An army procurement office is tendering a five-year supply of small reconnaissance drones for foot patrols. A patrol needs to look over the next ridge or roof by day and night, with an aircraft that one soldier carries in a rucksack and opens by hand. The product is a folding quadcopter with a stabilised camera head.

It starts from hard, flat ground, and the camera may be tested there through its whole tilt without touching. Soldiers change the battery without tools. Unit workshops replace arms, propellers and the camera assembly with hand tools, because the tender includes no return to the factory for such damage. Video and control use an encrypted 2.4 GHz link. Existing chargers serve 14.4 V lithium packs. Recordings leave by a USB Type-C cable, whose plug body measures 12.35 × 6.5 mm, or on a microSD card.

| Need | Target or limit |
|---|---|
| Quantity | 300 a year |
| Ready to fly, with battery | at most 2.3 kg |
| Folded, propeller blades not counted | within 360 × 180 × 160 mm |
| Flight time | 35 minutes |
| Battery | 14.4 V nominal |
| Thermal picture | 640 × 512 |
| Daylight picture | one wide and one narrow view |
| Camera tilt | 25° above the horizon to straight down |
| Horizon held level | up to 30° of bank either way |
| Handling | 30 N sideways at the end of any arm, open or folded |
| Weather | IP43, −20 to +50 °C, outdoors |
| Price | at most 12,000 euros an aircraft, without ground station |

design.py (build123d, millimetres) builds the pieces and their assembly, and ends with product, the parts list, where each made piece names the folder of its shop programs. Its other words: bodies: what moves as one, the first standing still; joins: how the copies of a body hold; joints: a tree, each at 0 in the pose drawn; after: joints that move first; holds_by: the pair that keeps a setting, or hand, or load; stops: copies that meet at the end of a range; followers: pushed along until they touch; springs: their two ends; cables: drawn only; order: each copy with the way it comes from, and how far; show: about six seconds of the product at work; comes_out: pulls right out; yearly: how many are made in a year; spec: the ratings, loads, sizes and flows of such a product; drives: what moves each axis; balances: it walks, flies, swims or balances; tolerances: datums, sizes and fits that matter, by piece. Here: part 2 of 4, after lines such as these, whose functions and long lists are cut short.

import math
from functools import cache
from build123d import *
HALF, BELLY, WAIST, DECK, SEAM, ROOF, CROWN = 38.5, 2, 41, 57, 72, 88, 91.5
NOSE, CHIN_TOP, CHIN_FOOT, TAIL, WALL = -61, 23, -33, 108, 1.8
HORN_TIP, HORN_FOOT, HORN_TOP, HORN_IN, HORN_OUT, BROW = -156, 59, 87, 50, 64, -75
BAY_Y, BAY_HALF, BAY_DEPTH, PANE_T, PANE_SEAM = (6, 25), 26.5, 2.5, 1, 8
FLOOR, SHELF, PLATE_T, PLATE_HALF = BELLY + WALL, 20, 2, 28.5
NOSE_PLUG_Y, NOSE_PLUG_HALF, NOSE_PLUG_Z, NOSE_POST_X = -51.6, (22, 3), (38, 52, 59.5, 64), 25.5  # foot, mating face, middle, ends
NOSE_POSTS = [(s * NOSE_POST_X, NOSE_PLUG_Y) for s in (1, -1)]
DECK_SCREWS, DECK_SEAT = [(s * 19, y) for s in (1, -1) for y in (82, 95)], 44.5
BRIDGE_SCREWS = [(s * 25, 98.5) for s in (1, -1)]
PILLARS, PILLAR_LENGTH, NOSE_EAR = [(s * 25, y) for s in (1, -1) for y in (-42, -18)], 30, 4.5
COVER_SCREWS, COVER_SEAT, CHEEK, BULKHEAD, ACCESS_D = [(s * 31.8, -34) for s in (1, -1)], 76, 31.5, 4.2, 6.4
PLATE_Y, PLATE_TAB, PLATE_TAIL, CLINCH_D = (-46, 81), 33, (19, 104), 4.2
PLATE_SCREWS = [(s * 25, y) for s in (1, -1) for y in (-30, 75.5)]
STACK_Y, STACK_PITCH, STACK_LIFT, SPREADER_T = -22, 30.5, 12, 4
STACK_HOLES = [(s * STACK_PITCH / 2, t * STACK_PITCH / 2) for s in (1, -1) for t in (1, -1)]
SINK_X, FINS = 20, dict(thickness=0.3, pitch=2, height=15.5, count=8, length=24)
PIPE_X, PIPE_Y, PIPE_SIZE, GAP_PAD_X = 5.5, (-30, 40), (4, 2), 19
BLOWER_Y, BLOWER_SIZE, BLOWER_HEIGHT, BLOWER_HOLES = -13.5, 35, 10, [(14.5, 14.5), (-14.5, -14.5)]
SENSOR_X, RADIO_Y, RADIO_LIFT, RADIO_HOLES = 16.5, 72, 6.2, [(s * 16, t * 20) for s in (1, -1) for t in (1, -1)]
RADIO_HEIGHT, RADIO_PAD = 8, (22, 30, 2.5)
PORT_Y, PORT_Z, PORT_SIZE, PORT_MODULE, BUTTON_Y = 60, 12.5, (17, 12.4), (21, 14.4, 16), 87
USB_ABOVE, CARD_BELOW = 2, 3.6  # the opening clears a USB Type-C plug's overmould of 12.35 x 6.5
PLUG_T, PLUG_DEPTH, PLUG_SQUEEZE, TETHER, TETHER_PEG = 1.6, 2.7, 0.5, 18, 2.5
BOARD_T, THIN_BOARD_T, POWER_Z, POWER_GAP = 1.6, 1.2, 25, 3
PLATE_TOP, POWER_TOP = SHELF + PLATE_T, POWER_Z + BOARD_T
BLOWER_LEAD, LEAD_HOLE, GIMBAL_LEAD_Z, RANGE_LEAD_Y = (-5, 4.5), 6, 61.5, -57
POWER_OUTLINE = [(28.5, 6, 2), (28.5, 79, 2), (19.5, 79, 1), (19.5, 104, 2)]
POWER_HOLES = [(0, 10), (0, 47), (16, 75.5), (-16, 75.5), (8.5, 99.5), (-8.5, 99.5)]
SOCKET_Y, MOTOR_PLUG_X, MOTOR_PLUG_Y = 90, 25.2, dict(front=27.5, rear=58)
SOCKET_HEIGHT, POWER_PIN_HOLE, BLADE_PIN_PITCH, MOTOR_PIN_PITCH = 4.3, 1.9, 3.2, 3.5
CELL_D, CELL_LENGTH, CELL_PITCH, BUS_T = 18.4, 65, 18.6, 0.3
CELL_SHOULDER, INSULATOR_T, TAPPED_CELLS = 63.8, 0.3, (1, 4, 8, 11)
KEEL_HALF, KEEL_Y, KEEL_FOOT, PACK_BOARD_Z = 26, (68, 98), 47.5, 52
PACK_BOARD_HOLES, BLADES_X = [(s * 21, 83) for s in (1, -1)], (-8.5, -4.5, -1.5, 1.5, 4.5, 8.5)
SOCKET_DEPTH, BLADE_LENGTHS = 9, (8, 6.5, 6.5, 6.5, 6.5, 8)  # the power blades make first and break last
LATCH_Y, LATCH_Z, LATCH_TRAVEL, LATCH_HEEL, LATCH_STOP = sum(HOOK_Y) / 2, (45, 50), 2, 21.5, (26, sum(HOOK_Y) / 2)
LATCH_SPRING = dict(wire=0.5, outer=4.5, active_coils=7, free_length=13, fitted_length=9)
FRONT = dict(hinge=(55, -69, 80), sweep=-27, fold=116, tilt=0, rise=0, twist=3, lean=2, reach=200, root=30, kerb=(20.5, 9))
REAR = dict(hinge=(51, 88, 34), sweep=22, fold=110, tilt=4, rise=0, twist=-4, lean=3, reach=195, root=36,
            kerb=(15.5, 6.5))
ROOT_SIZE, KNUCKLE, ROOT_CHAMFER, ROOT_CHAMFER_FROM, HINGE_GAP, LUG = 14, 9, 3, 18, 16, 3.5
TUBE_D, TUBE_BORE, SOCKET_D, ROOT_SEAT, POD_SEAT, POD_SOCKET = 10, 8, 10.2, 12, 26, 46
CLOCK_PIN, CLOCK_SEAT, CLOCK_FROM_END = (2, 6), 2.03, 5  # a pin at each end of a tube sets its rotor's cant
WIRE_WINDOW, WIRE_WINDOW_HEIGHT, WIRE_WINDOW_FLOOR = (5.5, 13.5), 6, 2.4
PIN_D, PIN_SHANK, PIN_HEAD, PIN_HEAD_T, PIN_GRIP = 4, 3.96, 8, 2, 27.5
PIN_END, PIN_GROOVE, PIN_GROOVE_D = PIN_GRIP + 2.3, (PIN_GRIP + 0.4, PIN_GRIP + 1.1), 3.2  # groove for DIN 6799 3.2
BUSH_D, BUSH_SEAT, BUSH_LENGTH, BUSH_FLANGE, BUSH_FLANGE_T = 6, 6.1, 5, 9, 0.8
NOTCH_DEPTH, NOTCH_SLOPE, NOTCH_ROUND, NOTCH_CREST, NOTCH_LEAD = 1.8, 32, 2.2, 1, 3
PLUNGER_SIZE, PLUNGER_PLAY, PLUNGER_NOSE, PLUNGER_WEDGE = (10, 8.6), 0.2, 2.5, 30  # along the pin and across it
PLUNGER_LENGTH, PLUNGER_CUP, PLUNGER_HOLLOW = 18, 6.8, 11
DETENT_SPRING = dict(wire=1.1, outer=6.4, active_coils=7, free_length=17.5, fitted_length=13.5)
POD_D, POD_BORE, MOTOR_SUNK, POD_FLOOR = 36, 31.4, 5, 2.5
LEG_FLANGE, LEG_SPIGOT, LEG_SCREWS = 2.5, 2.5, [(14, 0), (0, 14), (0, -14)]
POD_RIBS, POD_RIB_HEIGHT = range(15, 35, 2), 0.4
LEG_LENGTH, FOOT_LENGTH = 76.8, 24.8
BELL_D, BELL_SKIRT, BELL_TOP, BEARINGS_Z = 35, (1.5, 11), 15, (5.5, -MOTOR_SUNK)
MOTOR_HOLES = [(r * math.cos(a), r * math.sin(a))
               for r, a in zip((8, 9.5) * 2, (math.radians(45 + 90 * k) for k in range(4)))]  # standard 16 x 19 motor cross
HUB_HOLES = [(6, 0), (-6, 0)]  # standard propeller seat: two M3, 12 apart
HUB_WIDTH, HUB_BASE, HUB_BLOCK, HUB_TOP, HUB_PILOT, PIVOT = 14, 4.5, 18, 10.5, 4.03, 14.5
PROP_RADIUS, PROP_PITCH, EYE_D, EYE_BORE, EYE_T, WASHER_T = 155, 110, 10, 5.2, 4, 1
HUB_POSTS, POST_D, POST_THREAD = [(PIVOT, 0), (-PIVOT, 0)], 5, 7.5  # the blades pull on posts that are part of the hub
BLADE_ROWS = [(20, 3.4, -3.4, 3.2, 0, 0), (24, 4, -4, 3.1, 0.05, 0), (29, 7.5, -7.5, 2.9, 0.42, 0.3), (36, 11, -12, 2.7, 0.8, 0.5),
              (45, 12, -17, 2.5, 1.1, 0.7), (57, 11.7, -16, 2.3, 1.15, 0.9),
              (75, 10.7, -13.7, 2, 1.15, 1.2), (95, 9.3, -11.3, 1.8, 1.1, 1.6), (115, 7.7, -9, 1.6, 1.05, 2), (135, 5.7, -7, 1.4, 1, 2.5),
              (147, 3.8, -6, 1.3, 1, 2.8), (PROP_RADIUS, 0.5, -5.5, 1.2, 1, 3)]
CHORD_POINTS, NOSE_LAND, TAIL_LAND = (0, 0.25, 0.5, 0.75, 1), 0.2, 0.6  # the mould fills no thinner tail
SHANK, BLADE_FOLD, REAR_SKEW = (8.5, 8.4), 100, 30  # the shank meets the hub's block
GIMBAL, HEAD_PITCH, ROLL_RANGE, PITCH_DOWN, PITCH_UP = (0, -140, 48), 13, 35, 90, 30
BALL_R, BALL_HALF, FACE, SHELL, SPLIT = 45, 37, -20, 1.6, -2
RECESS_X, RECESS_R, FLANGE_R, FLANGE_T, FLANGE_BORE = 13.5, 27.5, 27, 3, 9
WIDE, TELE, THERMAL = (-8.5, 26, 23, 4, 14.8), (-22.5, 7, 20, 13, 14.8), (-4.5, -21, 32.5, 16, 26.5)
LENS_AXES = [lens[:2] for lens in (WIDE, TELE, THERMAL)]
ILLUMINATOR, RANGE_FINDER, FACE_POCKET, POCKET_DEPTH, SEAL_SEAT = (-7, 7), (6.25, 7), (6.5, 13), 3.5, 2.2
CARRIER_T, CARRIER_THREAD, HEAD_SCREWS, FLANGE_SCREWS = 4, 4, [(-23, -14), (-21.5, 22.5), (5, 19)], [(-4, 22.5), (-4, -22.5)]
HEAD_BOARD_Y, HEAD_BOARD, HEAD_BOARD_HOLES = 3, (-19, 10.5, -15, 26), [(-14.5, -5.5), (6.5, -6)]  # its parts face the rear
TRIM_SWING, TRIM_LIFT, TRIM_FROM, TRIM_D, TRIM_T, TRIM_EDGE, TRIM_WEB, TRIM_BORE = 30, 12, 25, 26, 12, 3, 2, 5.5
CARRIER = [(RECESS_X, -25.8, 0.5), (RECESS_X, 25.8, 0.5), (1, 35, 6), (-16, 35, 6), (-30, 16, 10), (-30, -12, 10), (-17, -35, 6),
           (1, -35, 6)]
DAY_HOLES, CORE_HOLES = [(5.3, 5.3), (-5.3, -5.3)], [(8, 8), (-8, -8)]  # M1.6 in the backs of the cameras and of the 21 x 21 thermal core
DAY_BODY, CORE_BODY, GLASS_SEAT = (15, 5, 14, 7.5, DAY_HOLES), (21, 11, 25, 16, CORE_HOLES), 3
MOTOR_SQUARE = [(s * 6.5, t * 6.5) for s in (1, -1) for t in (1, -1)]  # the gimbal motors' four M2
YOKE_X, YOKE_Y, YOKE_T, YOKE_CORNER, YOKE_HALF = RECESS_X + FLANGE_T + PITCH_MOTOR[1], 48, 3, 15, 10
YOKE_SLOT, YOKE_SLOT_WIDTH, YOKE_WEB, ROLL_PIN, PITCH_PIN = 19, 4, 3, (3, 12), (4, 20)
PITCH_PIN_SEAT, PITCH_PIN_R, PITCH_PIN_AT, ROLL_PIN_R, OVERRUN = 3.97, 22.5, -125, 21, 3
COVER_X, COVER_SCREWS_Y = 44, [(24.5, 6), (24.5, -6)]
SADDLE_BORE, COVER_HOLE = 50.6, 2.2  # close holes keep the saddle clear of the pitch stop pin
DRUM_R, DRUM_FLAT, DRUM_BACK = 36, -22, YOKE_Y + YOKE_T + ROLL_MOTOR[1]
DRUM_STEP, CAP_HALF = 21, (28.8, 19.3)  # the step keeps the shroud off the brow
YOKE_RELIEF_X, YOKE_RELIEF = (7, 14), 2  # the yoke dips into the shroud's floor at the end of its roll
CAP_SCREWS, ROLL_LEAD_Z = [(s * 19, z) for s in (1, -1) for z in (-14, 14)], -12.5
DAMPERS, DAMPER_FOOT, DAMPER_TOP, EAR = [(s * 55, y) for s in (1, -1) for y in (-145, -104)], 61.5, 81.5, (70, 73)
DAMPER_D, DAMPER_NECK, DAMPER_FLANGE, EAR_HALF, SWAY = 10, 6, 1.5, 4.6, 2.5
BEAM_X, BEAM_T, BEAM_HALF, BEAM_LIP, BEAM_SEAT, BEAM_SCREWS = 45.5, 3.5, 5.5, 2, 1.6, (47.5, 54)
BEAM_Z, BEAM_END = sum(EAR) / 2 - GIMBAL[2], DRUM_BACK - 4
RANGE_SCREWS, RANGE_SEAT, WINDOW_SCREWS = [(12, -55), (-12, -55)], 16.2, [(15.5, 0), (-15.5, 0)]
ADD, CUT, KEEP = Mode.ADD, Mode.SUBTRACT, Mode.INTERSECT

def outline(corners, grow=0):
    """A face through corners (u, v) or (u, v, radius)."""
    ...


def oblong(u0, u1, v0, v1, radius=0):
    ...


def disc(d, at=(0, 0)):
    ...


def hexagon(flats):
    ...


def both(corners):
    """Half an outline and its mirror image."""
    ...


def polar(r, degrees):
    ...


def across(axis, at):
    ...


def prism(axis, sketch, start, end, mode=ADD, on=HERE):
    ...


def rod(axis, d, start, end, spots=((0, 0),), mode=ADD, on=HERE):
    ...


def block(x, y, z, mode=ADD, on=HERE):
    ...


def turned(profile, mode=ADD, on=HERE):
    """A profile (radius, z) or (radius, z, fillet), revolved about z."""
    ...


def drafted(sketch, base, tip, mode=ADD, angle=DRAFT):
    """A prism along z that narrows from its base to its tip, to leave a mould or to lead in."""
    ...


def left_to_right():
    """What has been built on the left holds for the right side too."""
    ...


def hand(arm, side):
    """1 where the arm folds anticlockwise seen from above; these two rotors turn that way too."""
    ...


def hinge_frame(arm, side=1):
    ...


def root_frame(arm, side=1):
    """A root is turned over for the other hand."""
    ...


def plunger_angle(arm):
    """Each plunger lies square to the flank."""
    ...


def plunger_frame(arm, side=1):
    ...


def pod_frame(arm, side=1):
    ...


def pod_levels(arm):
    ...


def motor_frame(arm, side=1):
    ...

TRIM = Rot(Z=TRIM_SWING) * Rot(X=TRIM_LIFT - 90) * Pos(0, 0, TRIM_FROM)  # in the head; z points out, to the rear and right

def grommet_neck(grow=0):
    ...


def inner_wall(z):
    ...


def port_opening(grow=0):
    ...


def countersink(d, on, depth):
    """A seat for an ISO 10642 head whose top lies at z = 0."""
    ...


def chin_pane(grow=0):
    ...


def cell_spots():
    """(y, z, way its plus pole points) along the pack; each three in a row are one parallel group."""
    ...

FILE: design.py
def sheet_piece(sketch, thickness):
    with BuildPart() as part:
        prism("z", sketch, 0, thickness)
    return part.part


def belly_pane(start, end):
    return sheet_piece(oblong(start + 0.3, end - 0.3, BAY_Y[0] + 0.3, BAY_Y[1] - 0.3, 2.7), PANE_T)


def make_belly_window():
    """Dark, for the rangefinder."""
    return belly_pane(-BAY_HALF, PANE_SEAM)


def make_camera_window():
    """Clear, for the downward camera."""
    return belly_pane(PANE_SEAM, BAY_HALF)


def make_chin_window():
    return board(chin_pane(), WINDOW_SCREWS, 2.6, PANE_T)


def make_port_plug():
    """A lid with a tapered bung, a tab to peel it by, and a tether whose barbed peg stays in the hull"""
    end, r, wall = PORT_SIZE[0] / 2 + 1.5, TETHER_PEG / 2 + 0.04, HALF - inner_wall(PORT_Z - 2)
    with BuildPart() as part:
        prism("z", port_opening(1.5), 0, PLUG_T)
        prism("z", port_opening(PLUG_SQUEEZE), -1, 0)
        drafted(port_opening(PLUG_SQUEEZE), -1, -PLUG_DEPTH, angle=30)
        prism("z", [oblong(0, end + 5, -4, 4, 2), oblong(-TETHER, 0, -1.5, 1.5)], PLUG_T / 2, PLUG_T)
        turned([(0, -wall - 2.5), (0.7, -wall - 2.5), (r + 0.4, -wall), (r, -wall), (r, 0), (2.5, 0), (2.5, PLUG_T), (0, PLUG_T)],
               on=Pos(-TETHER, 0))
    return part.part


def board(sketch, holes, d, thickness, pins=()):
    with BuildPart() as part:
        prism("z", sketch.face(), 0, thickness)
        prism("z", [*(disc(d, spot) for spot in holes), *(disc(POWER_PIN_HOLE, spot) for spot in pins)], 0, thickness, CUT)
    return part.part


def blade_pins():
    return [(x, SOCKET_Y + y) for x in (BLADES_X[0], BLADES_X[-1]) for y in (-BLADE_PIN_PITCH, 0, BLADE_PIN_PITCH)]


def motor_pins():
    return [(s * MOTOR_PLUG_X, y + k * MOTOR_PIN_PITCH) for s in (1, -1) for y in MOTOR_PLUG_Y.values() for k in (-1, 0, 1)]


def make_power_board():
    return board(outline(both(POWER_OUTLINE)), POWER_HOLES, 2.7, BOARD_T, blade_pins() + motor_pins())


def make_flight_controller():
    return board(oblong(-21, 21, -21, 21, 3), STACK_HOLES, 4, BOARD_T)


def make_pack_board():
    return board(oblong(1.7 - KEEL_HALF, KEEL_HALF - 1.7, KEEL_Y[0] + 1.7, KEEL_Y[1] - 1.7, 1), PACK_BOARD_HOLES, 2.4, BOARD_T,
                 blade_pins())


def make_gimbal_board():
    return board(oblong(-22.5, 22.5, -17.5, 17.5, 2) - disc(5) - disc(3, (0, -ROLL_LEAD_Z)), CAP_SCREWS, 2.4, THIN_BOARD_T)


def make_head_board():
    """The gimbal's leads come through the notch."""
    return board(oblong(*HEAD_BOARD, 2) - oblong(5.5, 14, -4, 2, 1.5), behind(HEAD_BOARD_HOLES), 2.2, THIN_BOARD_T)


# Arms
def root_outline(arm):
    """The knuckle with a notch for each end of the swing; the plunger rests a little short of either bottom."""
    half, apex = ROOT_SIZE / 2, KNUCKLE - NOTCH_DEPTH
    flank = polar(8, 90 - NOTCH_SLOPE)
    notch = outline([(apex, 0, NOTCH_ROUND), (apex + flank[0], flank[1]), (apex + flank[0], -flank[1])])
    with BuildSketch() as sketch:
        Circle(KNUCKLE)
        for angle in (plunger_angle(arm) + NOTCH_LEAD, plunger_angle(arm) - arm["fold"] - NOTCH_LEAD):
            add(Rot(Z=angle) * notch, mode=CUT)
        fillet([v for v in sketch.vertices() if abs(math.hypot(v.X, v.Y) - KNUCKLE) < 0.01 and v.X < KNUCKLE - 0.01], NOTCH_CREST)
        add(oblong(0, arm["root"], -half, half))
        fillet([v for v in sketch.vertices() if abs(abs(v.Y) - half) < 0.01 and 1 < v.X < KNUCKLE], NOTCH_ROUND)
    return sketch.sketch.face()


def wire_window(inset=0):
    (near, far), half = WIRE_WINDOW, WIRE_WINDOW_HEIGHT / 2 - inset
    return oblong(near + inset, far - inset, -half, half, 2.2 - inset)


def clock_pins(arm):
    """How far along the arm its two pins stand; both enter from the side to which it folds."""
    return arm["root"] - CLOCK_FROM_END, arm["reach"] - POD_SOCKET + CLOCK_FROM_END


def pod_pin_frames(arm):
    """A pod has a hole for the left arm and one for the right; y points out of it."""
    return [Rot(Y=arm["lean"]) * Pos(CLOCK_FROM_END - POD_SOCKET, 0, 0) * Rot(X=90 - 90 * hand(arm, s) - s * arm["twist"]) for s in (1, -1)]


def root(arm):
    half = ROOT_SIZE / 2
    with BuildPart() as part:
        prism("z", root_outline(arm), -half, half)
        for s in (1, -1):  # the shank's four chamfers run out as the cutter leaves them
            for t in (1, -1):
                on = Pos(ROOT_CHAMFER_FROM, s * (half + 0.5), t * (half - ROOT_CHAMFER - 0.5)) * Rot(X=90 - 90 * t)
                turned([(0, 0), (4, 4), (0, 4)], CUT, on)
                prism("x", outline([(0, 0), (4, 4), (-4, 4)]), 0, arm["root"], CUT, on)
        rod("z", BUSH_D, -half, half, mode=CUT)
        rod("x", SOCKET_D, ROOT_SEAT, arm["root"], mode=CUT)
        prism("y", wire_window(), -WIRE_WINDOW_FLOOR, KNUCKLE, CUT)
        rod("y", CLOCK_SEAT, 0, half, [(clock_pins(arm)[0], 0)], CUT)
        turned([(0, arm["root"] - 0.4), (SOCKET_D / 2, arm["root"] - 0.4), (SOCKET_D / 2 + 0.4, arm["root"]), (0, arm["root"])],
               CUT, Rot(Y=90))
        for s in (1, -1):
            turned([(0, half - 0.3), (BUSH_D / 2, half - 0.3), (BUSH_D / 2 + 0.3, half), (0, half)], CUT, Rot(X=90 - 90 * s))
    return part.part


def make_front_root():
    return root(FRONT)


def make_rear_root():
    return root(REAR)


def pod(arm, rows):
    """A motor cup, and a neck lofted through rows (distance from the motor, half width, underside, top, corner) to the tube's socket."""
    low, top = pod_levels(arm)
    along, seat = Rot(Y=arm["lean"]), top - MOTOR_SUNK
    with BuildPart() as part:
        loft([along * across("x", -x) * oblong(-half, half, z0, z1, radius) for x, half, z0, z1, radius in rows])
        chamfer(part.faces().sort_by(Axis.X)[0].edges(), 0.7)
        if arm is REAR:
            with BuildPart(mode=Mode.PRIVATE) as ribs:
                loft([along * across("x", -x) * oblong(-half - POD_RIB_HEIGHT, half + POD_RIB_HEIGHT, z0 + radius + 0.3, top)
                      for x, half, z0, _, radius in rows])
                prism("z", [oblong(-x - 0.5, -x + 0.5, -POD_D, POD_D) for x in POD_RIBS], low - 1, top - 0.5, KEEP, along)
            add(ribs.part)
        rod("z", BELL_D + 3, top, top + 20, mode=CUT)
        rod("z", POD_D + 8, low - 10, low, mode=CUT)
        turned([(0, low), (POD_D / 2 - 0.8, low), (POD_D / 2, low + 0.8), (POD_D / 2, top), (0, top)])
        # inside
        rod("z", POD_BORE, seat, top, mode=CUT)
        rod("z", POD_BORE, low, seat - POD_FLOOR, mode=CUT)
        rod("z", 5.4, low, seat - 1, LEG_SCREWS)
        rod("z", 1.8, low, low + 7.8, LEG_SCREWS, CUT)
        rod("z", 3.4, low, top, MOTOR_HOLES, CUT)
        rod("z", 9, low, top, mode=CUT)
        rod("x", SOCKET_D, -POD_SOCKET - 1, -POD_SEAT, mode=CUT, on=along)
        turned([(0, POD_SOCKET - 0.4), (SOCKET_D / 2, POD_SOCKET - 0.4), (SOCKET_D / 2 + 0.4, POD_SOCKET), (0, POD_SOCKET)], CUT,
               along * Rot(Y=-90))
        for on in pod_pin_frames(arm):
            rod("y", CLOCK_SEAT, 0, ROOT_SIZE, mode=CUT, on=on)
        if arm is FRONT:
            rod("x", TUBE_BORE, -POD_SEAT, -12, mode=CUT, on=along)
            prism("z", oblong(-15.5, -9.5, -3.4, 3.4, 1.5), low, top, CUT)
        else:
            rod("x", TUBE_BORE, -POD_SEAT, -POD_SEAT + 3, mode=CUT, on=along)
            block((-POD_SEAT + 2, -12), (-3.2, 3.2), (seat, top + 0.8), CUT)
    return part.part


def make_front_pod():
    return pod(FRONT, [(10, 14, -8.5, 9.5, 3), (18, 10, -7.8, 7.8, 3.5), (26, 7.6, -7, 7.1, 4), (34, 7, -7, 7, 4.5),
                       (POD_SOCKET - 4, 7, -7, 7, 4.5), (POD_SOCKET, 7, -7, 7, 4.5)])


def make_rear_pod():
    return pod(REAR, [(9, 15, -15.5, 6.5, 2), (17, 12, -15, 7, 2.5), (25, 9.3, -11.3, 7, 3), (33, 7.6, -8.4, 7, 4),
                      (POD_SOCKET - 5, 7, -7.1, 7, 4.5), (POD_SOCKET, 7, -7, 7, 4.5)])


def leg(length, upper, lower):
    """A hollow, tapering leg under a round flange; upper and lower are its half sizes along and across the arm."""
    with BuildPart() as part:
        for inset, mode in ((0, ADD), (1.3, CUT)):
            ends = [across("z", z) * oblong(inset - a, a - inset, inset - b, b - inset, 1.8 - inset)
                    for z, (a, b) in ((-LEG_FLANGE, upper), (2 * inset - length, lower))]
            loft(ends, mode=mode)
        turned([(0, -LEG_FLANGE), (POD_D / 2 - 1.7, -LEG_FLANGE), (POD_D / 2 - 1, 0.7 - LEG_FLANGE), (POD_D / 2 - 1, 0), (0, 0)])
        turned([(0, 0), (POD_BORE / 2 - 0.3, 0), (POD_BORE / 2 - 0.3, LEG_SPIGOT - 0.5), (POD_BORE / 2 - 0.8, LEG_SPIGOT),
                (0, LEG_SPIGOT)])  # spigot
        rod("z", 6.2, 0, LEG_SPIGOT, LEG_SCREWS, CUT)
        prism("z", oblong(1.3 - upper[0], upper[0] - 1.3, 1.3 - upper[1], upper[1] - 1.3, 0.5), -LEG_FLANGE, LEG_SPIGOT, CUT)
        rod("z", 2.5, -LEG_FLANGE, 0, LEG_SCREWS, CUT)
        rod("z", 2, -length, 3 - length, mode=CUT)  # drain
    return part.part


def make_front_leg():
    return leg(LEG_LENGTH, (9.5, 6.5), (6, 4.7))


def make_rear_foot():
    return leg(FOOT_LENGTH, (7.5, 8), (5, 5.5))


# Rotors
def make_motor_bell():
    r, (low, high) = BELL_D / 2, BELL_SKIRT
    with BuildPart() as part:
        turned([(r - 1.2, low), (r, low), (r, high), (r - 1.5, high + 0.9), (9, BELL_TOP - 1.5), (9, BELL_TOP), (0, BELL_TOP), (0, 9.5),
                (2.7, 9.5), (2.7, 10.5), (9.5, 10.5), (10, 12), (r - 1.2, high - 0.3)])
        prism("z", [Rot(Z=60 * k) * oblong(10.5, 14.5, -4, 4, 1.5) for k in range(6)], 10, BELL_TOP, CUT)
        prism("z", [Rot(Z=360 / 14 * k) * oblong(14.6, r - 1, -2.5, 2.5) for k in range(14)], 2, 9)  # magnets
        turned([(0, -6.7), (1.7, -6.7), (2, -6.4), (2, -5.65), (1.6, -5.65), (1.6, -5), (2, -5), (2, BELL_TOP + 3.6), (1.6, BELL_TOP + 4),
                (0, BELL_TOP + 4)])
        rod("z", 3, 10.5, BELL_TOP, HUB_HOLES, CUT)
    return part.part


def make_motor_stator():
    with BuildPart() as part:
        rod("z", 31, -MOTOR_SUNK, -1.5)
        rod("z", 12.5, -1.5, 9.5)
        for k in range(12):  # teeth, shoes and coils
            on = Rot(Z=30 * k)
            prism("z", outline([(5.5, -1), (13.2, -1), (13.2, -2.9), (14, -2.9), (14.3, 0), (14, 2.9), (13.2, 2.9), (13.2, 1), (5.5, 1)]),
                  2.2, 8.8, on=on)
            prism("z", outline([(7.5, -1.7), (13.1, -3.1), (13.1, 3.1), (7.5, 1.7)]), 0.2, 10, on=on)
        rod("z", 3, -MOTOR_SUNK, -1.5, MOTOR_HOLES, CUT)
        rod("z", 7.8, -MOTOR_SUNK, 9.5, mode=CUT)
        for z in BEARINGS_Z:  # seats for two 684 bearings
            rod("z", 8.99, z, z + 4, mode=CUT)
    return part.part


def hub_outline():
    end = PIVOT + 5.5
    return oblong(-end, end, -HUB_WIDTH / 2, HUB_WIDTH / 2, 6)


def make_prop_hub():
    with BuildPart() as part:
        prism("z", hub_outline(), 0, HUB_BASE)
        block((-HUB_BLOCK / 2, HUB_BLOCK / 2), (-HUB_WIDTH / 2, HUB_WIDTH / 2), (HUB_BASE, HUB_TOP))
        rod("z", HUB_PILOT, 0, HUB_TOP, mode=CUT)
        rod("z", 3.2, 0, HUB_TOP, HUB_HOLES, CUT)
        rod("z", POST_D, HUB_BASE, HUB_TOP, HUB_POSTS)
        rod("z", 2.5, 0, HUB_TOP, HUB_POSTS, CUT)
        rod("z", 3, HUB_TOP - POST_THREAD, HUB_TOP, HUB_POSTS, CUT)
    return part.part


def blade_line(row, turn, side):
    """A section's upper side (1), camber line (0) or lower side (-1), from the leading edge on; turn is 1 for anticlockwise."""
    r, lead, trail, thick, share, rise = row
    slope, chord, points = share * PROP_PITCH / (2 * math.pi * r), lead - trail, []
    for t in CHORD_POINTS:
        u = t * t if side else t  # the sides leave the nose square to the chord, which rounds it
        y = lead - u * chord
        camber = 0.16 * min(share, 1) * chord * u * (1 - u)
        half = (NOSE_LAND * (1 - u) + TAIL_LAND * u) / 2 + 1.3 * (thick - NOSE_LAND - 0.1) * t * (1 - u)
        points.append(Vector(r - PIVOT, turn * y, rise + slope * y + camber + side * half))
    return Edge.make_spline(points, parameters=list(CHORD_POINTS))


def blade_section(row, turn):
    upper, lower = blade_line(row, turn, 1), blade_line(row, turn, -1)
    return Wire([upper, Edge.make_line(upper @ 1, lower @ 1), lower, Edge.make_line(lower @ 0, upper @ 0)])


def eye_outline():
    length, width = SHANK
    return (disc(EYE_D) + oblong(0, length, -width / 2, width / 2) + disc(width, (length, 0))).face()


def blade(turn):
    with BuildPart() as part:
        add(Solid.make_loft([blade_section(row, turn) for row in BLADE_ROWS]))
        prism("z", eye_outline(), -EYE_T / 2, EYE_T / 2)
        rod("z", EYE_BORE, -EYE_T, EYE_T, mode=CUT)
    return part.part


def make_ccw_blade():
    return blade(1)


def make_cw_blade():
    return blade(-1)


def pin_profile():
    r, head, groove, (low, high) = PIN_SHANK / 2, PIN_HEAD / 2, PIN_GROOVE_D / 2, PIN_GROOVE
    return [(0, -PIN_HEAD_T), (head - 0.6, -PIN_HEAD_T), (head, 0.6 - PIN_HEAD_T), (head, 0), (r, 0),
            (r, low), (groove, low), (groove, high), (r, high), (r, PIN_END - 0.4), (r - 0.4, PIN_END), (0, PIN_END)]


def bush_profile():
    r, b = BUSH_SEAT / 2, PIN_D / 2
    return [(b, 0.3 - BUSH_LENGTH), (b + 0.3, -BUSH_LENGTH), (r - 0.3, -BUSH_LENGTH), (r, 0.3 - BUSH_LENGTH), (r, 0), (BUSH_FLANGE / 2, 0),
            (BUSH_FLANGE / 2, BUSH_FLANGE_T), (b, BUSH_FLANGE_T)]


def plunger_outline():
    """A wedge whose round edge bears along a line on the root; the tip is at the origin."""
    half, (cos, sin) = PLUNGER_SIZE[1] / 2, polar(1, PLUNGER_WEDGE)
    apex = PLUNGER_NOSE - PLUNGER_NOSE / sin
    return outline([(0, apex, PLUNGER_NOSE), *both([(half, apex + half * cos / sin, 1), (half, PLUNGER_LENGTH, 0.5)])])


def turned_piece(profile):
    with BuildPart() as part:
        turned(profile)
    return part.part


def make_hinge_pin():
    return turned_piece(pin_profile())


def make_hinge_bush():
    return turned_piece(bush_profile())


def make_detent_plunger():
    with BuildPart() as part:
        prism("x", plunger_outline(), -PLUNGER_SIZE[0] / 2, PLUNGER_SIZE[0] / 2)
        rod("z", PLUNGER_CUP, PLUNGER_LENGTH - PLUNGER_HOLLOW, PLUNGER_LENGTH, mode=CUT)
    return part.part


def make_detent_spring():
    return coil(DETENT_SPRING)


def make_latch_spring():
    return coil(LATCH_SPRING)


def coil(spring):
    return ring(spring["outer"], spring["outer"] - 2 * spring["wire"], spring["fitted_length"])


# Gimbal
@cache
def ball(inset=0):
    """The head's body: a flattened ball with a flat face, and a recess for the pitch motor."""
    with BuildPart() as part:
        with BuildSketch():
            Ellipse(BALL_HALF - inset, BALL_R - inset)
            split(bisect_by=Plane.XZ)
        revolve(axis=Axis.X)
        block((-50, 50), (-50, FACE + inset), (-50, 50), CUT)
        rod("x", 2 * (RECESS_R + inset), RECESS_X - inset, 50, mode=CUT)
    return part.part


def face_pocket(grow=0):
    u, v = (size / 2 + grow for size in FACE_POCKET)
    return oblong(-u, u, -v, v, 1 + grow)


def make_head_front():
    back = SPLIT - CARRIER_T
    with BuildPart() as part:
        add(ball())
        add(ball(SHELL), mode=CUT)
        block((-50, 50), (SPLIT, 50), (-50, 50), CUT)
        rod("x", 26, RECESS_X - SHELL - 0.1, RECESS_X + 1, mode=CUT)
        block((RECESS_X - SHELL - 0.1, RECESS_X + 1), (back - 0.3, SPLIT), (-RECESS_R, RECESS_R), CUT)
        rod("y", 5.4, FACE + 1, back, HEAD_SCREWS)
        rod("y", 1.8, back - 8, back, HEAD_SCREWS, CUT)
        for x, z, _, _, bore in (WIDE, TELE, THERMAL):
            rod("y", bore + 2.2, FACE - 1, FACE + SHELL + 0.1, [(x, z)], CUT)
        rod("y", 7.2, FACE - 1, FACE + SHELL + 0.1, [ILLUMINATOR], CUT)
        prism("y", Pos(*RANGE_FINDER) * face_pocket(1.4), FACE + 1, FACE + POCKET_DEPTH + 1.2)
        prism("y", Pos(*RANGE_FINDER) * face_pocket(), FACE - 1, FACE + POCKET_DEPTH, CUT)
        rod("y", 2.5, FACE, FACE + POCKET_DEPTH + 1.2, [RANGE_FINDER], CUT)
    return part.part


def lip_outline(grow):
    a, b = BALL_HALF - SHELL, BALL_R - SHELL
    band = Face(Wire(Edge.make_ellipse(a + grow, b + grow))) - Face(Wire(Edge.make_ellipse(a - 1.4, b - 1.4)))
    return (band - oblong(RECESS_X - SHELL, 50, -RECESS_R - 3, RECESS_R + 3)).face()


def make_head_rear():
    with BuildPart() as part:
        add(ball())
        add(ball(SHELL), mode=CUT)
        with BuildPart(mode=Mode.PRIVATE) as pillars:
            rod("y", 6.8, SPLIT, BALL_R, HEAD_SCREWS)
            rod("z", TRIM_BORE - 0.4, TRIM_WEB, BALL_R, on=TRIM)
            rod("z", 12, TRIM_T + 0.3, BALL_R, on=TRIM)
            add(ball(SHELL / 2), mode=KEEP)
        add(pillars.part)
        block((-50, 50), (-50, SPLIT), (-50, 50), CUT)
        for grow, start, end in ((0.8, SPLIT, SPLIT + 1.5), (-0.3, SPLIT - 1.5, SPLIT)):  # a lip behind the seam
            prism("y", lip_outline(grow), start, end)
        prism("z", oblong(-4, 4, SPLIT + 3.6, SPLIT + 4.4), -BALL_R, 4 - BALL_R, CUT)  # a drain too narrow for a 1 mm wire
        rod("x", 26, RECESS_X - SHELL - 0.1, RECESS_X + 1, mode=CUT)
        rod("y", 2.5, SPLIT, BALL_R, HEAD_SCREWS, CUT)
        rod("y", 4.6, SPLIT + 2.5, BALL_R, HEAD_SCREWS, CUT)
        rod("z", 1.8, 0, TRIM_T - 0.5, mode=CUT, on=TRIM)
    return part.part


def make_trim_weight():
    """It offsets the cameras and the pitch motor; unpowered, the head hangs level"""
    r, b = TRIM_D / 2, TRIM_BORE / 2
    return turned_piece([(1.25, 0), (r, 0), (r, TRIM_T - TRIM_EDGE), (r - TRIM_EDGE, TRIM_T), (b, TRIM_T), (b, TRIM_WEB), (1.25, TRIM_WEB)])

def bezel_profile(lens):
    """(radius, z) from the head's face outward: spigot, barrel, seat for the seal."""
    _, _, d, length, bore = lens
    r, b = d / 2, bore / 2
    return [(b, -SHELL), (b + 0.7, -SHELL), (b + 1, 0.3 - SHELL), (b + 1, 0), (r, 0), (r, length - 1), (r - 1, length), (b + 1.6, length),
            (b + 1, length - 0.6), (b + 1, length - SEAL_SEAT), (b, length - SEAL_SEAT)]


def bezel(lens):
    with BuildPart() as part:
        turned(bezel_profile(lens))
    return part.part


def make_wide_bezel():
    return bezel(WIDE)


def make_tele_bezel():
    return bezel(TELE)


def make_thermal_bezel():
    return bezel(THERMAL)


def flange_holes():
    """Rotor screws, carrier screws and the stop pin, in the flange's own frame (z along the pitch axis)."""
    return MOTOR_SQUARE, FLANGE_SCREWS, [polar(PITCH_PIN_R, PITCH_PIN_AT)]


def make_pitch_flange():
    rotor, carrier, pin = flange_holes()
    with BuildPart() as part:
        rod("z", 2 * FLANGE_R, 0, FLANGE_T)
        chamfer(part.edges().filter_by(GeomType.CIRCLE), 0.3)
        rod("z", FLANGE_BORE, 0, FLANGE_T, mode=CUT)
        rod("z", 2.2, 0, FLANGE_T, carrier, CUT)
        for spot in rotor:
            countersink(2, Pos(*spot) * Rot(X=180), FLANGE_T)
        rod("z", PITCH_PIN_SEAT, 0, FLANGE_T, pin, CUT)
    return part.part


def gimbal_motor_half(d, length, stator):
    """Half of a hollow-shaft gimbal motor, its mounting face at z = 0; the stator's hub reaches into the rotor's cup."""
    base = length * 0.62 if stator else length * 0.38 - 0.5
    with BuildPart() as part:
        turned([(3.5, 0), (d / 2 - 0.6, 0), (d / 2, 0.6), (d / 2, base - 0.3), (d / 2 - 0.3, base), (3.5, base)])
        if stator:
            turned([(3.5, base), (5.5, base), (5.5, base + 2.5), (3.5, base + 2.5)])
        else:
            rod("z", 11.06, base - 2.02, base, mode=CUT)
        rod("z", 2, 0, 4.6, MOTOR_SQUARE, CUT)
    return part.part


YOKE_BEND = YOKE_T
YOKE_SETBACK = YOKE_BEND * math.tan(math.pi / 8)
YOKE_FIRST = YOKE_Y - YOKE_CORNER - YOKE_SETBACK  # where the pitch end stops being flat
YOKE_SECOND = YOKE_X - YOKE_CORNER - YOKE_SETBACK  # and the roll end


def yoke_pitch_end():
    """In (y, z): a disc behind the pitch motor, the arm, and the ear that stops the head looking up."""
    ear = PITCH_PIN_AT - PITCH_UP - OVERRUN
    with BuildSketch() as sketch:
        Circle(19)
        add(oblong(0, YOKE_FIRST, -YOKE_HALF, YOKE_HALF))
        add(Rot(Z=ear) * oblong(0, 23.8, -7, -PITCH_PIN[0] / 2, 1))
        with Locations(*MOTOR_SQUARE):
            Circle(1.2, mode=CUT)
        Circle(FLANGE_BORE / 2, mode=CUT)
    return sketch.sketch.face()


def yoke_roll_end():
    """In (x, z): a disc on the roll motor, and the tail that swings between the stop pins."""
    with BuildSketch() as sketch:
        Circle(13)
        add(oblong(0, YOKE_SECOND, -YOKE_HALF, YOKE_HALF))
        add(oblong(-ROLL_PIN_R - 3, 0, -3, 3, 1.5))
        with Locations(*MOTOR_SQUARE):
            Circle(1.2, mode=CUT)
    return sketch.sketch.face()


def make_yoke():
    centre = [(YOKE_X, YOKE_FIRST - 1), (YOKE_X, YOKE_Y - YOKE_CORNER, YOKE_BEND), (YOKE_X - YOKE_CORNER, YOKE_Y, YOKE_BEND),
              (YOKE_SECOND - 1, YOKE_Y)]
    out = YOKE_T * math.tan(math.pi / 8)
    outer = [(YOKE_SECOND - 1, YOKE_Y + YOKE_T), (YOKE_X - YOKE_CORNER + out, YOKE_Y + YOKE_T, YOKE_BEND + YOKE_T),
             (YOKE_X + YOKE_T, YOKE_Y - YOKE_CORNER + out, YOKE_BEND + YOKE_T), (YOKE_X + YOKE_T, YOKE_FIRST - 1)]
    with BuildPart() as part:
        prism("x", yoke_pitch_end(), YOKE_X, YOKE_X + YOKE_T)
        prism("y", yoke_roll_end(), YOKE_Y, YOKE_Y + YOKE_T)
        prism("z", outline(centre + outer), -YOKE_HALF, YOKE_HALF)
        block((0, 40), (YOKE_SLOT, 60), (-YOKE_SLOT_WIDTH / 2, YOKE_SLOT_WIDTH / 2),
              CUT)  # the cables lie in this slot, behind a web
        block((0, YOKE_T), (-YOKE_WEB / 2, YOKE_WEB / 2), (-YOKE_HALF, YOKE_HALF),
              on=Pos(YOKE_X - YOKE_CORNER / 2, YOKE_Y - YOKE_CORNER / 2) * Rot(Z=45))
        rod("y", YOKE_SLOT_WIDTH, YOKE_Y, YOKE_Y + YOKE_T, mode=CUT)
        rod("x", YOKE_SLOT_WIDTH, YOKE_X, YOKE_X + YOKE_T, [(YOKE_SLOT, 0)], CUT)
        rod("x", 2, YOKE_X, YOKE_X + YOKE_T, COVER_SCREWS_Y, CUT)
    return part.part


def make_pitch_cover():
    """A round lid over the yoke and its cable, with a ribbed saddle under the motor and a tail along the arm."""
    inner = YOKE_X + YOKE_T
    with BuildPart() as part:
        rod("x", 53, 27, COVER_X - 2.5)
        rod("x", SADDLE_BORE, 27, COVER_X - 4, mode=CUT)
        prism("x", oblong(-30, 30, -YOKE_HALF - 0.4, 30), 20, 50, CUT)
        rod("x", 1.6, 27, COVER_X - 2.5, [polar(26.2, a) for a in (212, 220, 228)])
        drain = Pos(33, 0, 0) * Rot(X=258 - 90)
        rod("z", 4.6, 25.5, 27.8, on=drain)
        rod("z", 2, 24, 28, mode=CUT, on=drain)
        rod("x", 44, COVER_X - 4.5, COVER_X, [(0, -3.5)])
        chamfer(part.faces().sort_by(Axis.X)[-1].edges(), 0.6)
        prism("z", outline([(inner, 16), (COVER_X - 2.5, 16), (COVER_X - 2.5, 24), (inner + 2, YOKE_FIRST + 1), (inner, YOKE_FIRST + 1)]),
              -YOKE_HALF - 1.5, YOKE_HALF)
        rod("x", 36, COVER_X - 4.6, COVER_X - 1.5, [(0, -3.5)], CUT)
        prism("z", outline([(inner, 10), (COVER_X - 4, 10), (COVER_X - 4, 23), (inner, YOKE_FIRST)]), -2, 2, CUT)
        rod("x", COVER_HOLE, inner, COVER_X, COVER_SCREWS_Y, CUT)
        rod("x", 4.4, inner + 3.5, COVER_X, COVER_SCREWS_Y, CUT)
    return part.part


def roll_pins():
    angle = ROLL_RANGE + OVERRUN + math.degrees(math.asin(4.5 / ROLL_PIN_R))
    return [polar(ROLL_PIN_R, 180 + s * angle) for s in (1, -1)]


def make_gimbal_frame():
    """The roll motor's shroud, with a shoulder on each side for a beam."""
    with BuildPart() as part:
        rod("y", 2 * DRUM_R, YOKE_Y, DRUM_BACK + 2)
        chamfer(part.edges().filter_by(GeomType.CIRCLE), 0.6)
        shoulder = [(BEAM_X, BEAM_END), (20, BEAM_END), (20, YOKE_Y + 1), (35, YOKE_Y + 1), (BEAM_X, YOKE_Y - 8)]
        prism("z", outline(shoulder), BEAM_Z - BEAM_HALF, BEAM_Z + BEAM_HALF)
        block((BEAM_X - 3, BEAM_X + BEAM_T), (YOKE_Y - 5, BEAM_END),
              (BEAM_Z - BEAM_HALF - BEAM_LIP, BEAM_Z + BEAM_HALF + BEAM_LIP))  # the beam lies in a channel
        block((BEAM_X, BEAM_X + BEAM_T), (0, BEAM_END), (BEAM_Z - BEAM_HALF - 0.15, BEAM_Z + BEAM_HALF + 0.15), CUT)
        rod("x", 1.8, BEAM_X - 6.5, BEAM_X, [(y, BEAM_Z) for y in BEAM_SCREWS], CUT)
        block((-50, 50), (0, 80), (-50, DRUM_FLAT), CUT)
        with BuildPart(mode=Mode.PRIVATE) as room:
            rod("y", 2 * DRUM_R - 3.6, YOKE_Y - 1, DRUM_BACK)
            block((-50, 50), (0, 80), (-50, DRUM_FLAT + 1.6), CUT)
            block((-50, 50), (DRUM_BACK - SWAY, 80), (DRUM_STEP - 1.8, 50), CUT)
        add(room.part, mode=CUT)
        # motor, board and stop pins
        rod("y", 5.6, DRUM_BACK - 3, DRUM_BACK + 5, CAP_SCREWS)
        rod("y", 1.8, DRUM_BACK - 2, DRUM_BACK + 5, CAP_SCREWS, CUT)
        rod("y", 2.4, DRUM_BACK, DRUM_BACK + 2, MOTOR_SQUARE, CUT)
        rod("y", 8, DRUM_BACK, DRUM_BACK + 2, mode=CUT)
        rod("y", 3, DRUM_BACK, DRUM_BACK + 2, [(0, ROLL_LEAD_Z)], CUT)
        left_to_right()
        webs = [Rot(Z=math.degrees(math.atan2(z, x))) * oblong(ROLL_PIN_R - 3.5, DRUM_R - 1, -3.5, 3.5, 1) for x, z in roll_pins()]
        prism("y", [(web & oblong(-50, 50, DRUM_FLAT + 1, 50)).face() for web in webs], YOKE_Y + YOKE_T + 1.5, DRUM_BACK + 1)
        rod("y", ROLL_PIN[0] + 0.15, YOKE_Y, YOKE_Y + ROLL_PIN[1], roll_pins(), CUT)
        block((-50, 50), (DRUM_BACK + 1.8 - SWAY, 80), (DRUM_STEP, 50), CUT)
        prism("z", oblong(*YOKE_RELIEF_X, YOKE_Y - YOKE_RELIEF, YOKE_Y + YOKE_RELIEF, 1), DRUM_FLAT, 0, CUT)
    return part.part


def make_gimbal_beam():
    """Reaches forward from the frame and has an ear for each of two dampers; turned over, it serves the other side."""
    ears, outside = [(x, y - GIMBAL[1]) for x, y in DAMPERS[:2]], BEAM_X + BEAM_T
    with BuildPart() as part:
        prism("z", outline([(BEAM_X, ears[0][1] - EAR_HALF, 1.5), (outside, ears[0][1] - EAR_HALF), (outside, BEAM_END, 1),
                            (BEAM_X, BEAM_END)]), -BEAM_HALF, BEAM_HALF)
        prism("z", [oblong(outside - 2, x + EAR_HALF, y - EAR_HALF, y + EAR_HALF, 1) for x, y in ears],
              (EAR[0] - EAR[1]) / 2, (EAR[1] - EAR[0]) / 2)
        rod("z", DAMPER_NECK, -BEAM_HALF, BEAM_HALF, ears, CUT)
        rod("x", 2.5, BEAM_X, outside, [(y, 0) for y in BEAM_SCREWS], CUT)
        rod("x", 4.5, BEAM_X + BEAM_SEAT, outside, [(y, 0) for y in BEAM_SCREWS], CUT)
    return part.part


def make_gimbal_cap():
    """The lid over the gimbal board"""
    start, board_top, end = DRUM_BACK + 2, DRUM_BACK + 5 + THIN_BOARD_T, DRUM_BACK + 13.5
    u, v = CAP_HALF
    with BuildPart() as part:
        prism("y", oblong(-u, u, -v, v, 5), start + 0.1, end)
        prism("y", oblong(1.3 - u, u - 1.3, 1.3 - v, v - 1.3, 3.7), start, end - 1.3, CUT)
        rod("y", 5, board_top, end, CAP_SCREWS)
        rod("y", 6.6, end - 3.5, end, CAP_SCREWS)
        rod("y", 2.5, board_top, end, CAP_SCREWS, CUT)
        rod("y", 4.5, end - 2, end, CAP_SCREWS, CUT)
        prism("y", Pos(0, GIMBAL_LEAD_Z - GIMBAL[2]) * oblong(-5.5, 5.5, -3.5, 3.5, 2.5), end - 1.4, end, CUT)
    return part.part


def behind(spots):
    """Spots (x, z) of the head or the gimbal, for a frame whose z points to the rear."""
    return [(x, -z, *radius) for x, z, *radius in spots]


def camera_screws():
    return [(lens[0] + x, lens[1] + z) for lens, holes in ((WIDE, DAY_HOLES), (TELE, DAY_HOLES), (THERMAL, CORE_HOLES)) for x, z in holes]


def make_camera_carrier():
    """The bench that holds the three cameras in line; z = 0 is its front, and its y is the head's -z"""
    with BuildPart() as part:
        prism("z", outline(behind(CARRIER)), 0, CARRIER_T)
        rod("z", 2.5, 0, CARRIER_T, behind(HEAD_SCREWS), CUT)
        rod("z", 1.8, 0, CARRIER_T, behind(camera_screws()), CUT)
        rod("z", 2, 0, CARRIER_T, behind(HEAD_BOARD_HOLES), CUT)
        rod("z", LEAD_HOLE, 0, CARRIER_T, behind([*LENS_AXES, RANGE_FINDER, ILLUMINATOR]), CUT)
        edge = [(-z, CARRIER_T / 2) for _, z in FLANGE_SCREWS]
        rod("x", 2, RECESS_X - CARRIER_THREAD, RECESS_X, edge, CUT)
        rod("x", 1.6, RECESS_X - CARRIER_THREAD - 1.2, RECESS_X, edge, CUT)
    return part.part


# Bought parts
def ring(outer, bore, length):
    with BuildPart() as part:
        rod("z", outer, 0, length)
        if bore:
            rod("z", bore, 0, length, mode=CUT)
    return part.part


SCREW_HEADS = {("ISO4762", 1.6): (3, 1.6), ("ISO4762", 2): (3.8, 2), ("ISO4762", 3): (5.5, 3), ("ISO7045", 2): (4, 1.6),
               ("ISO7380", 2.5): (4.7, 1.4), ("ISO7380", 3): (5.7, 1.65), ("ISO10642", 2): (4.48, 0), ("TAPPING", 2.2): (4.2, 1.83)}


@cache
def make_screw(standard, d, length):
    (across_head, high), r = SCREW_HEADS[standard, d], d / 2
    rim = across_head / 2
    head = {"ISO4762": [(r, 0), (rim, 0), (rim, high - 0.2), (rim - 0.2, high)], "ISO10642": [(r, r - rim), (rim, 0)]}.get(standard,
            [(r, 0), (rim, 0), (rim, 0.3 * high), (0.8 * rim, 0.75 * high), (0.5 * rim, high)])
    tip = [(0.2, -length), (r, 0.8 * d - length)] if standard == "TAPPING" else [(0.75 * r, -length), (r, 0.12 * d - length)]
    with BuildPart() as part:
        turned([(0, -length), *tip, *head, (0, high)])
        prism("z", hexagon(0.66 * d), high - 0.45 * d, high, CUT)
    return part.part


def make_blade_screw():
    with BuildPart() as part:
        turned([(0, -6), (1.5, -6), (1.5, 0), (5, 0), (5, 0.7), (4, 1.5), (2.2, 2), (0, 2)])
        prism("z", hexagon(2), 0.6, 2, CUT)
    return part.part


def make_e_clip():
    with BuildPart() as part:
        add(ring(7, 3.2, 0.6))
        block((0, 4), (-1.35, 1.35), (0, 0.6), CUT)
    return part.part


def clinch_nut(d):
    return turned_piece([(d / 2, -0.9), (CLINCH_D / 2, -0.9), (CLINCH_D / 2, 0), (3.15, 0), (3.15, 1.5), (d / 2, 1.5)])


def make_blanking_plug():
    """Drawn as sold, before its hole squeezes it."""
    r = ACCESS_D / 2
    return turned_piece([(0, -4.5), (r - 0.3, -4.5), (r + 0.4, -3.5), (r + 0.4, -1), (r + 0.8, -1), (r + 0.8, 0), (0, 0)])


def make_blower_grommet():
    r = LEAD_HOLE / 2
    return turned_piece([(0.5, -0.6), (r + 0.5, -0.6), (r + 0.5, 0), (r, 0), (r, PLATE_T), (r + 0.5, PLATE_T), (r + 0.5, PLATE_T + 0.6),
                         (0.5, PLATE_T + 0.6)])


def make_thermistor():
    """A film that lies round the side of a cell."""
    return sheet_piece(((disc(CELL_D + 1.2) - disc(CELL_D)) & oblong(0, CELL_D, -2, 2)).face(), 8)


def make_range_finder():
    with BuildPart() as part:
        prism("z", face_pocket(-0.2), 0, 2.4)
        rod("z", 3, 2, 2.4, [(0, -3), (0, 3)], CUT)
    return part.part


def make_stack_post():
    with BuildPart() as part:
        prism("z", hexagon(5), 0, STACK_LIFT)
        rod("z", 3, -8, 0)
        rod("z", 3, STACK_LIFT - 7, STACK_LIFT, mode=CUT)
    return part.part


def make_pillar():
    with BuildPart() as part:
        prism("z", hexagon(5), 0, PILLAR_LENGTH)
        for end in (0, PILLAR_LENGTH - 8):
            rod("z", 3, end, end + 8, mode=CUT)
    return part.part


def make_board_grommet():
    return turned_piece([(1.5, 0), (3, 0), (3, 2.5), (2, 2.5), (2, 2.5 + BOARD_T), (3, 2.5 + BOARD_T), (3, 5.6), (1.5, 5.6)])


def make_damper():
    """A hollow ball between two grooves, one for the horn's floor and one for the beam's ear; drawn under its load."""
    under, low, high = (z - DAMPER_FOOT for z in (HORN_FOOT, *EAR))
    r, neck, bore = DAMPER_D / 2, DAMPER_NECK / 2, DAMPER_NECK / 2 - 1
    return turned_piece([(bore, under - DAMPER_FLANGE), (r, under - DAMPER_FLANGE, 1), (r, under), (neck, under), (neck, 0), (r, 0, 1.5),
                         (r, low, 1.5), (neck, low), (neck, high), (r - 1, high), (neck, high + DAMPER_FLANGE), (bore, high + DAMPER_FLANGE),
                         (bore, low - 1), (r - 1, low - 1, 1), (r - 1, 1, 1), (bore, 1)])


def make_arm_grommet():
    with BuildPart() as part:
        prism("x", grommet_neck(), -WALL - 0.8, 0)
        for face in (0, -WALL - 0.8):
            prism("x", grommet_neck(0.5), face, face + 0.8)
        prism("x", oblong(-1.9, 1.9, -3, 3, 1), -5, 5, CUT)
    return part.part


def make_root_bushing():
    with BuildPart() as part:
        prism("y", wire_window(), ROOT_SIZE / 2 - 2, ROOT_SIZE / 2)
        prism("y", wire_window(0.4), 0, KNUCKLE, CUT)
    return part.part


def make_arm_tube(arm):
    with BuildPart() as part:
        add(ring(TUBE_D, TUBE_BORE, arm["reach"] - ROOT_SEAT - POD_SEAT))
        rod("x", CLOCK_PIN[0], 0, TUBE_D, [(0, x - ROOT_SEAT) for x in clock_pins(arm)], CUT)
    return part.part


def make_antenna():
    return sheet_piece(oblong(-3, 3, -24, 24, 1), 0.8)


def make_cell():
    return turned_piece([(0, 0), (8.8, 0), (9.2, 0.5), (9.2, CELL_SHOULDER - 0.5), (8.8, CELL_SHOULDER), (3.3, CELL_SHOULDER),
                         (3.3, CELL_LENGTH), (0, CELL_LENGTH)])


def make_battery_plug():
    """The aircraft's half: two power blades and four signal blades on a block, down in the deck's well."""
    high = PACK_BOARD_Z - SOCKET_DEPTH - 0.3 - POWER_TOP
    with BuildPart() as part:
        prism("z", oblong(-12, 12, -5, 5, 1), 0, high)
        for x, length in zip(BLADES_X, BLADE_LENGTHS):
            prism("x", outline(both([(2.5, high), (2.5, high + length - 1), (1.5, high + length)])), x - 0.4, x + 0.4)
    return part.part


def make_battery_socket():
    """The pack's half: its live contacts lie deep in slots with flared mouths; z = 0 is the pack board's underside."""
    with BuildPart() as part:
        block((-11, 11), (-4, 4), (-SOCKET_DEPTH, 0))
        prism("z", [oblong(x - 0.4, x + 0.4, -2.8, 2.8) for x in BLADES_X], -SOCKET_DEPTH, -0.8, CUT)
        drafted([oblong(x - 1.2, x + 1.2, -3.6, 3.6) for x in BLADES_X], -SOCKET_DEPTH, 1.4 - SOCKET_DEPTH, CUT, 30)
    return part.part


def make_nose_socket():
    (u, v), (foot, face, _, _) = NOSE_PLUG_HALF, NOSE_PLUG_Z
    with BuildPart() as part:
        prism("z", oblong(-u, u, -v, v, 0.5), foot, face)
        prism("z", oblong(-NOSE_POST_X - v, NOSE_POST_X + v, -v, v, 2), foot, foot + 2)
        rod("z", 2.4, foot, foot + 2, [(x, 0) for x, _ in NOSE_POSTS], CUT)
        prism("z", outline(both([(u - 1, 1 - v), (u - 1, v - 2), (u - 2, v - 1)])), face - 6, face, CUT)
        block((-3, 3), (v - 0.7, v), (face - 6, face - 4), CUT)
    return part.part


def make_nose_plug():
    """Keyed by two bevelled corners, with a latch at its back; low in the middle, where the gimbal's leads pass over it."""
    (u, v), (_, face, middle, top) = NOSE_PLUG_HALF, NOSE_PLUG_Z
    with BuildPart() as part:
        prism("z", oblong(-u, u, -v, v, 0.5), face, top)
        block((-6.5, 6.5), (-v, v), (middle, top), CUT)
        prism("z", outline(both([(u - 1, 1 - v), (u - 1, v - 2), (u - 2, v - 1)]), -0.1), face - 5.8, face)
        prism("x", outline([(v, middle), (v + 1.3, middle), (v + 1.3, face - 5.8), (v + 0.3, face - 5.8), (v - 0.5, face - 4.4),
                            (v - 0.5, face - 4.05), (v + 0.3, face - 4.05), (v + 0.3, middle - 1.5), (v, middle - 1.5)]), -2.7, 2.7)
    return part.part


def make_motor_plug():
    with BuildPart() as part:
        prism("z", outline([(-2.7, -6), (2.7, -6), (2.7, 6), (-1.5, 6), (-2.7, 4.8)]), 0, 8)
    return part.part


def make_computer():
    with BuildPart() as part:
        prism("z", oblong(-21, 21, -23, 23, 2), 0, SPREADER_T)
        prism("z", [oblong(-10.5, 10.5, -21, 1, 1), oblong(-10.5, 10.5, 3, 21, 1)], SPREADER_T, 8)
        prism("z", [oblong(s * 13, s * 20.5, -9, 9) for s in (1, -1)], SPREADER_T, 7)
        rod("z", 3.2, 0, SPREADER_T, STACK_HOLES, CUT)
    return part.part


def make_radio():
    with BuildPart() as part:
        prism("z", oblong(-19, 19, -23, 23, 2), 0, 1.6)
        prism("z", oblong(-18, 18, -16, 16, 1), 1.6, RADIO_HEIGHT)
        rod("z", 2.4, 0, 1.6, RADIO_HOLES, CUT)
    return part.part


def make_blower():
    half = BLOWER_SIZE / 2
    with BuildPart() as part:
        prism("z", oblong(-half, half, -half, half, 2), 0, BLOWER_HEIGHT)
        rod("z", BLOWER_SIZE - 4, 1, 9, mode=CUT)
        block((-8, 8), (0, half), (1, 9), CUT)
        rod("z", 26, 0, 1, mode=CUT)
        rod("z", 12, 1.5, 9)
        prism("z", [Rot(Z=30 * k) * oblong(5.5, 14.5, -0.3, 0.3) for k in range(12)], 1.8, 8.4)
        prism("z", [oblong(x - 2.6 * math.copysign(1, x), 2 * x, y - 2.6 * math.copysign(1, y), 2 * y) for x, y in BLOWER_HOLES],
              0, 8, CUT)
        rod("z", 2.4, 0, BLOWER_HEIGHT, BLOWER_HOLES, CUT)
    return part.part


def make_belly_sensor():
    with BuildPart() as part:
        prism("z", oblong(-6, 6, -6, 6, 1), 0, 7)
        rod("z", 9.6, -1.5, 0)
    return part.part


def make_range_sensor():
    return sheet_piece(oblong(-10.6, 10.6, -2.7, 2.7, 0.5), 3.3)


def make_gnss():
    with BuildPart() as part:
        prism("z", oblong(-9, 9, -9, 9, 1.5), -4, 0)
        prism("z", oblong(-10.5, 10.5, -10, 10, 1), -7, -4)
    return part.part


def make_port_module():
    length, height, depth = PORT_MODULE
    with BuildPart() as part:
        prism("z", oblong(-length / 2, length / 2, -height / 2, height / 2, 1), -depth, 0)
        prism("z", Pos(0, USB_ABOVE) * oblong(-4.2, 4.2, -1.3, 1.3, 1.2), -7, 0, CUT)  # USB Type-C receptacle
        prism("z", Pos(0, -CARD_BELOW) * oblong(-5.7, 5.7, -0.6, 0.6), -15.2, 0, CUT)  # a microSD card, 11 x 15 x 1, latches in flush
    return part.part


def make_power_button():
    return turned_piece([(0, -9), (3.2, -9), (3.5, -8.5), (3.5, 0), (4.7, 0), (4.7, 0.8), (3, 1.2), (2.6, 2), (0, 2)])


def make_button_nut():
    return sheet_piece((hexagon(9) - disc(7)).face(), 2)


def make_gap_pad():
    return sheet_piece(oblong(-5, 4, 14, 71, 1), POWER_GAP + 0.5)


def make_radio_pad():
    u, v, t = RADIO_PAD
    return sheet_piece(oblong(-u / 2, u / 2, -v / 2, v / 2, 1), t)


def make_heat_pipe():
    with BuildPart() as part:
        prism("y", oblong(-PIPE_SIZE[0] / 2, PIPE_SIZE[0] / 2, -PIPE_SIZE[1], 0, 0.6), *PIPE_Y)
    return part.part


def make_compass():
    with BuildPart() as part:
        prism("z", oblong(-5, 5, -5, 5, 1), -2.5, 0)
    return part.part


def lens_reach(lens):
    """From the carrier to the rim of a lens, which stays just inside its bezel."""
    return SPLIT - CARRIER_T - FACE + lens[3] - 0.8


def camera(lens, body):
    """A square body on the carrier at z = 0, and its lens barrel with a seat for the front glass."""
    side, depth, barrel, glass, holes = body
    r, g, rim = barrel / 2, glass / 2, lens_reach(lens)
    with BuildPart() as part:
        prism("z", oblong(-side / 2, side / 2, -side / 2, side / 2, 1), 0, depth)
        turned([(0, depth), (r, depth), (r, rim - 0.3), (r - 0.3, rim), (r - 1.2, rim), (r - 1.6, rim - 0.7), (g + 0.6, rim - 1),
                (g, rim - 1.8), (g, rim - GLASS_SEAT), (0, rim - GLASS_SEAT)])
        rod("z", 1.6, 0, 3, holes, CUT)
    return part.part


def front_glass(body):
    glass = body[3]
    with BuildPart() as part:
        with Locations((0, 0, GLASS_SEAT - 1.2 * glass)):
            Sphere(1.2 * glass, rotation=(90, 0, 0))
        rod("z", glass, 0, GLASS_SEAT + 1, mode=KEEP)
    return part.part


def lens_seal(lens, body):
    return ring(lens[4] + 2, body[2] - 0.6, 1)


def make_illuminator():
    return turned_piece([(0, -CARRIER_T), (2.97, -CARRIER_T), (2.97, 0), (3.45, 0), (3.45, 15), (2.4, 15), (2.2, 14.4), (0, 14.9)])


# Where the copies stand. Arms count front left, front right, rear left, rear right.
ARMS = [(FRONT, 1), (FRONT, -1), (REAR, 1), (REAR, -1)]
ARM_NAMES = ["front left", "front right", "rear left", "rear right"]
PROP_ANGLES = [82, 12, 118, 146]
SIDES, FLIP = (1, -1), Rot(X=180)
HINGES, ROOTS, PLUNGERS, PODS, MOTORS = ([frame(arm, side) for arm, side in ARMS]
                                         for frame in (hinge_frame, root_frame, plunger_frame, pod_frame, motor_frame))
ROTORS = [on * Rot(Z=angle - (arm["sweep"] if side > 0 else 180 - arm["sweep"]))
          for on, angle, (arm, side) in zip(MOTORS, PROP_ANGLES, ARMS)]
HUBS = [on * Pos(0, 0, BELL_TOP) for on in ROTORS]
PIVOTS = [on * Rot(Z=half) * Pos(PIVOT, 0, HUB_BASE) for on in HUBS for half in (0, 180)]
LEGS = [on * Pos(0, 0, pod_levels(arm)[0]) for on, (arm, _) in zip(PODS, ARMS)]
CCW, CW = ([k for k, a in enumerate(ARMS) if hand(*a) == h] for h in (1, -1))
ANTENNAS = [on * Pos(0, 1.3 - 6.5, -LEG_FLANGE) * Rot(X=-90 + math.degrees(math.atan2(6.5 - 4.7, LEG_LENGTH - LEG_FLANGE - 2.6))) * Pos(0,
        30, 0) for on in LEGS[:2]]
INSERTS = {"Hull": (PLATE_SCREWS + BRIDGE_SCREWS, SHELF), "Hinge bridge": (DECK_SCREWS, DECK_SEAT), "Nose frame": (COVER_SCREWS, SEAM),
           "Battery base": (PACK_BOARD_HOLES, PACK_BOARD_Z)}
ON_THERMISTOR = Pos(-22, *cell_spots()[-1][:2]) * Rot(Y=90)
FLANKS = [Rot(Z=90 - 90 * s) for s in SIDES]
CELLS = [Pos(-way * CELL_LENGTH / 2, y, z) * Rot(Y=90 * way) for y, z, way in cell_spots()]
CLOCK_PINS = [on * Pos(0, ROOT_SIZE / 2, 0) * Rot(X=90) for root_at, (arm, _) in zip(ROOTS, ARMS)
              for on in (root_at * Pos(x, 0, 0) for x in clock_pins(arm))]
LATCH_SPRINGS = [Pos(s * (LATCH_HEEL - LATCH_SPRING["fitted_length"]), LATCH_Y, sum(LATCH_Z) / 2) * Rot(Y=90 * s) for s in SIDES]
UNDER_FINS = Pos((1 - FINS["count"]) * FINS["pitch"] / 2, -FINS["length"] / 2, -FINS["height"])
STACK_TOP = PLATE_TOP + SPREADER_T + STACK_LIFT
FC_TOP = STACK_TOP + 2.5 + BOARD_T
PLUGS = [Pos(side * MOTOR_PLUG_X, MOTOR_PLUG_Y["front" if arm is FRONT else "rear"], POWER_TOP) * Rot(Z=90 - 90 * side)
         for arm, side in ARMS]
PORT = Pos(-HALF, PORT_Y, PORT_Z) * Rot(Z=-90) * Rot(X=90)
GNSS_AT = (0, -48.5, CROWN - WALL)
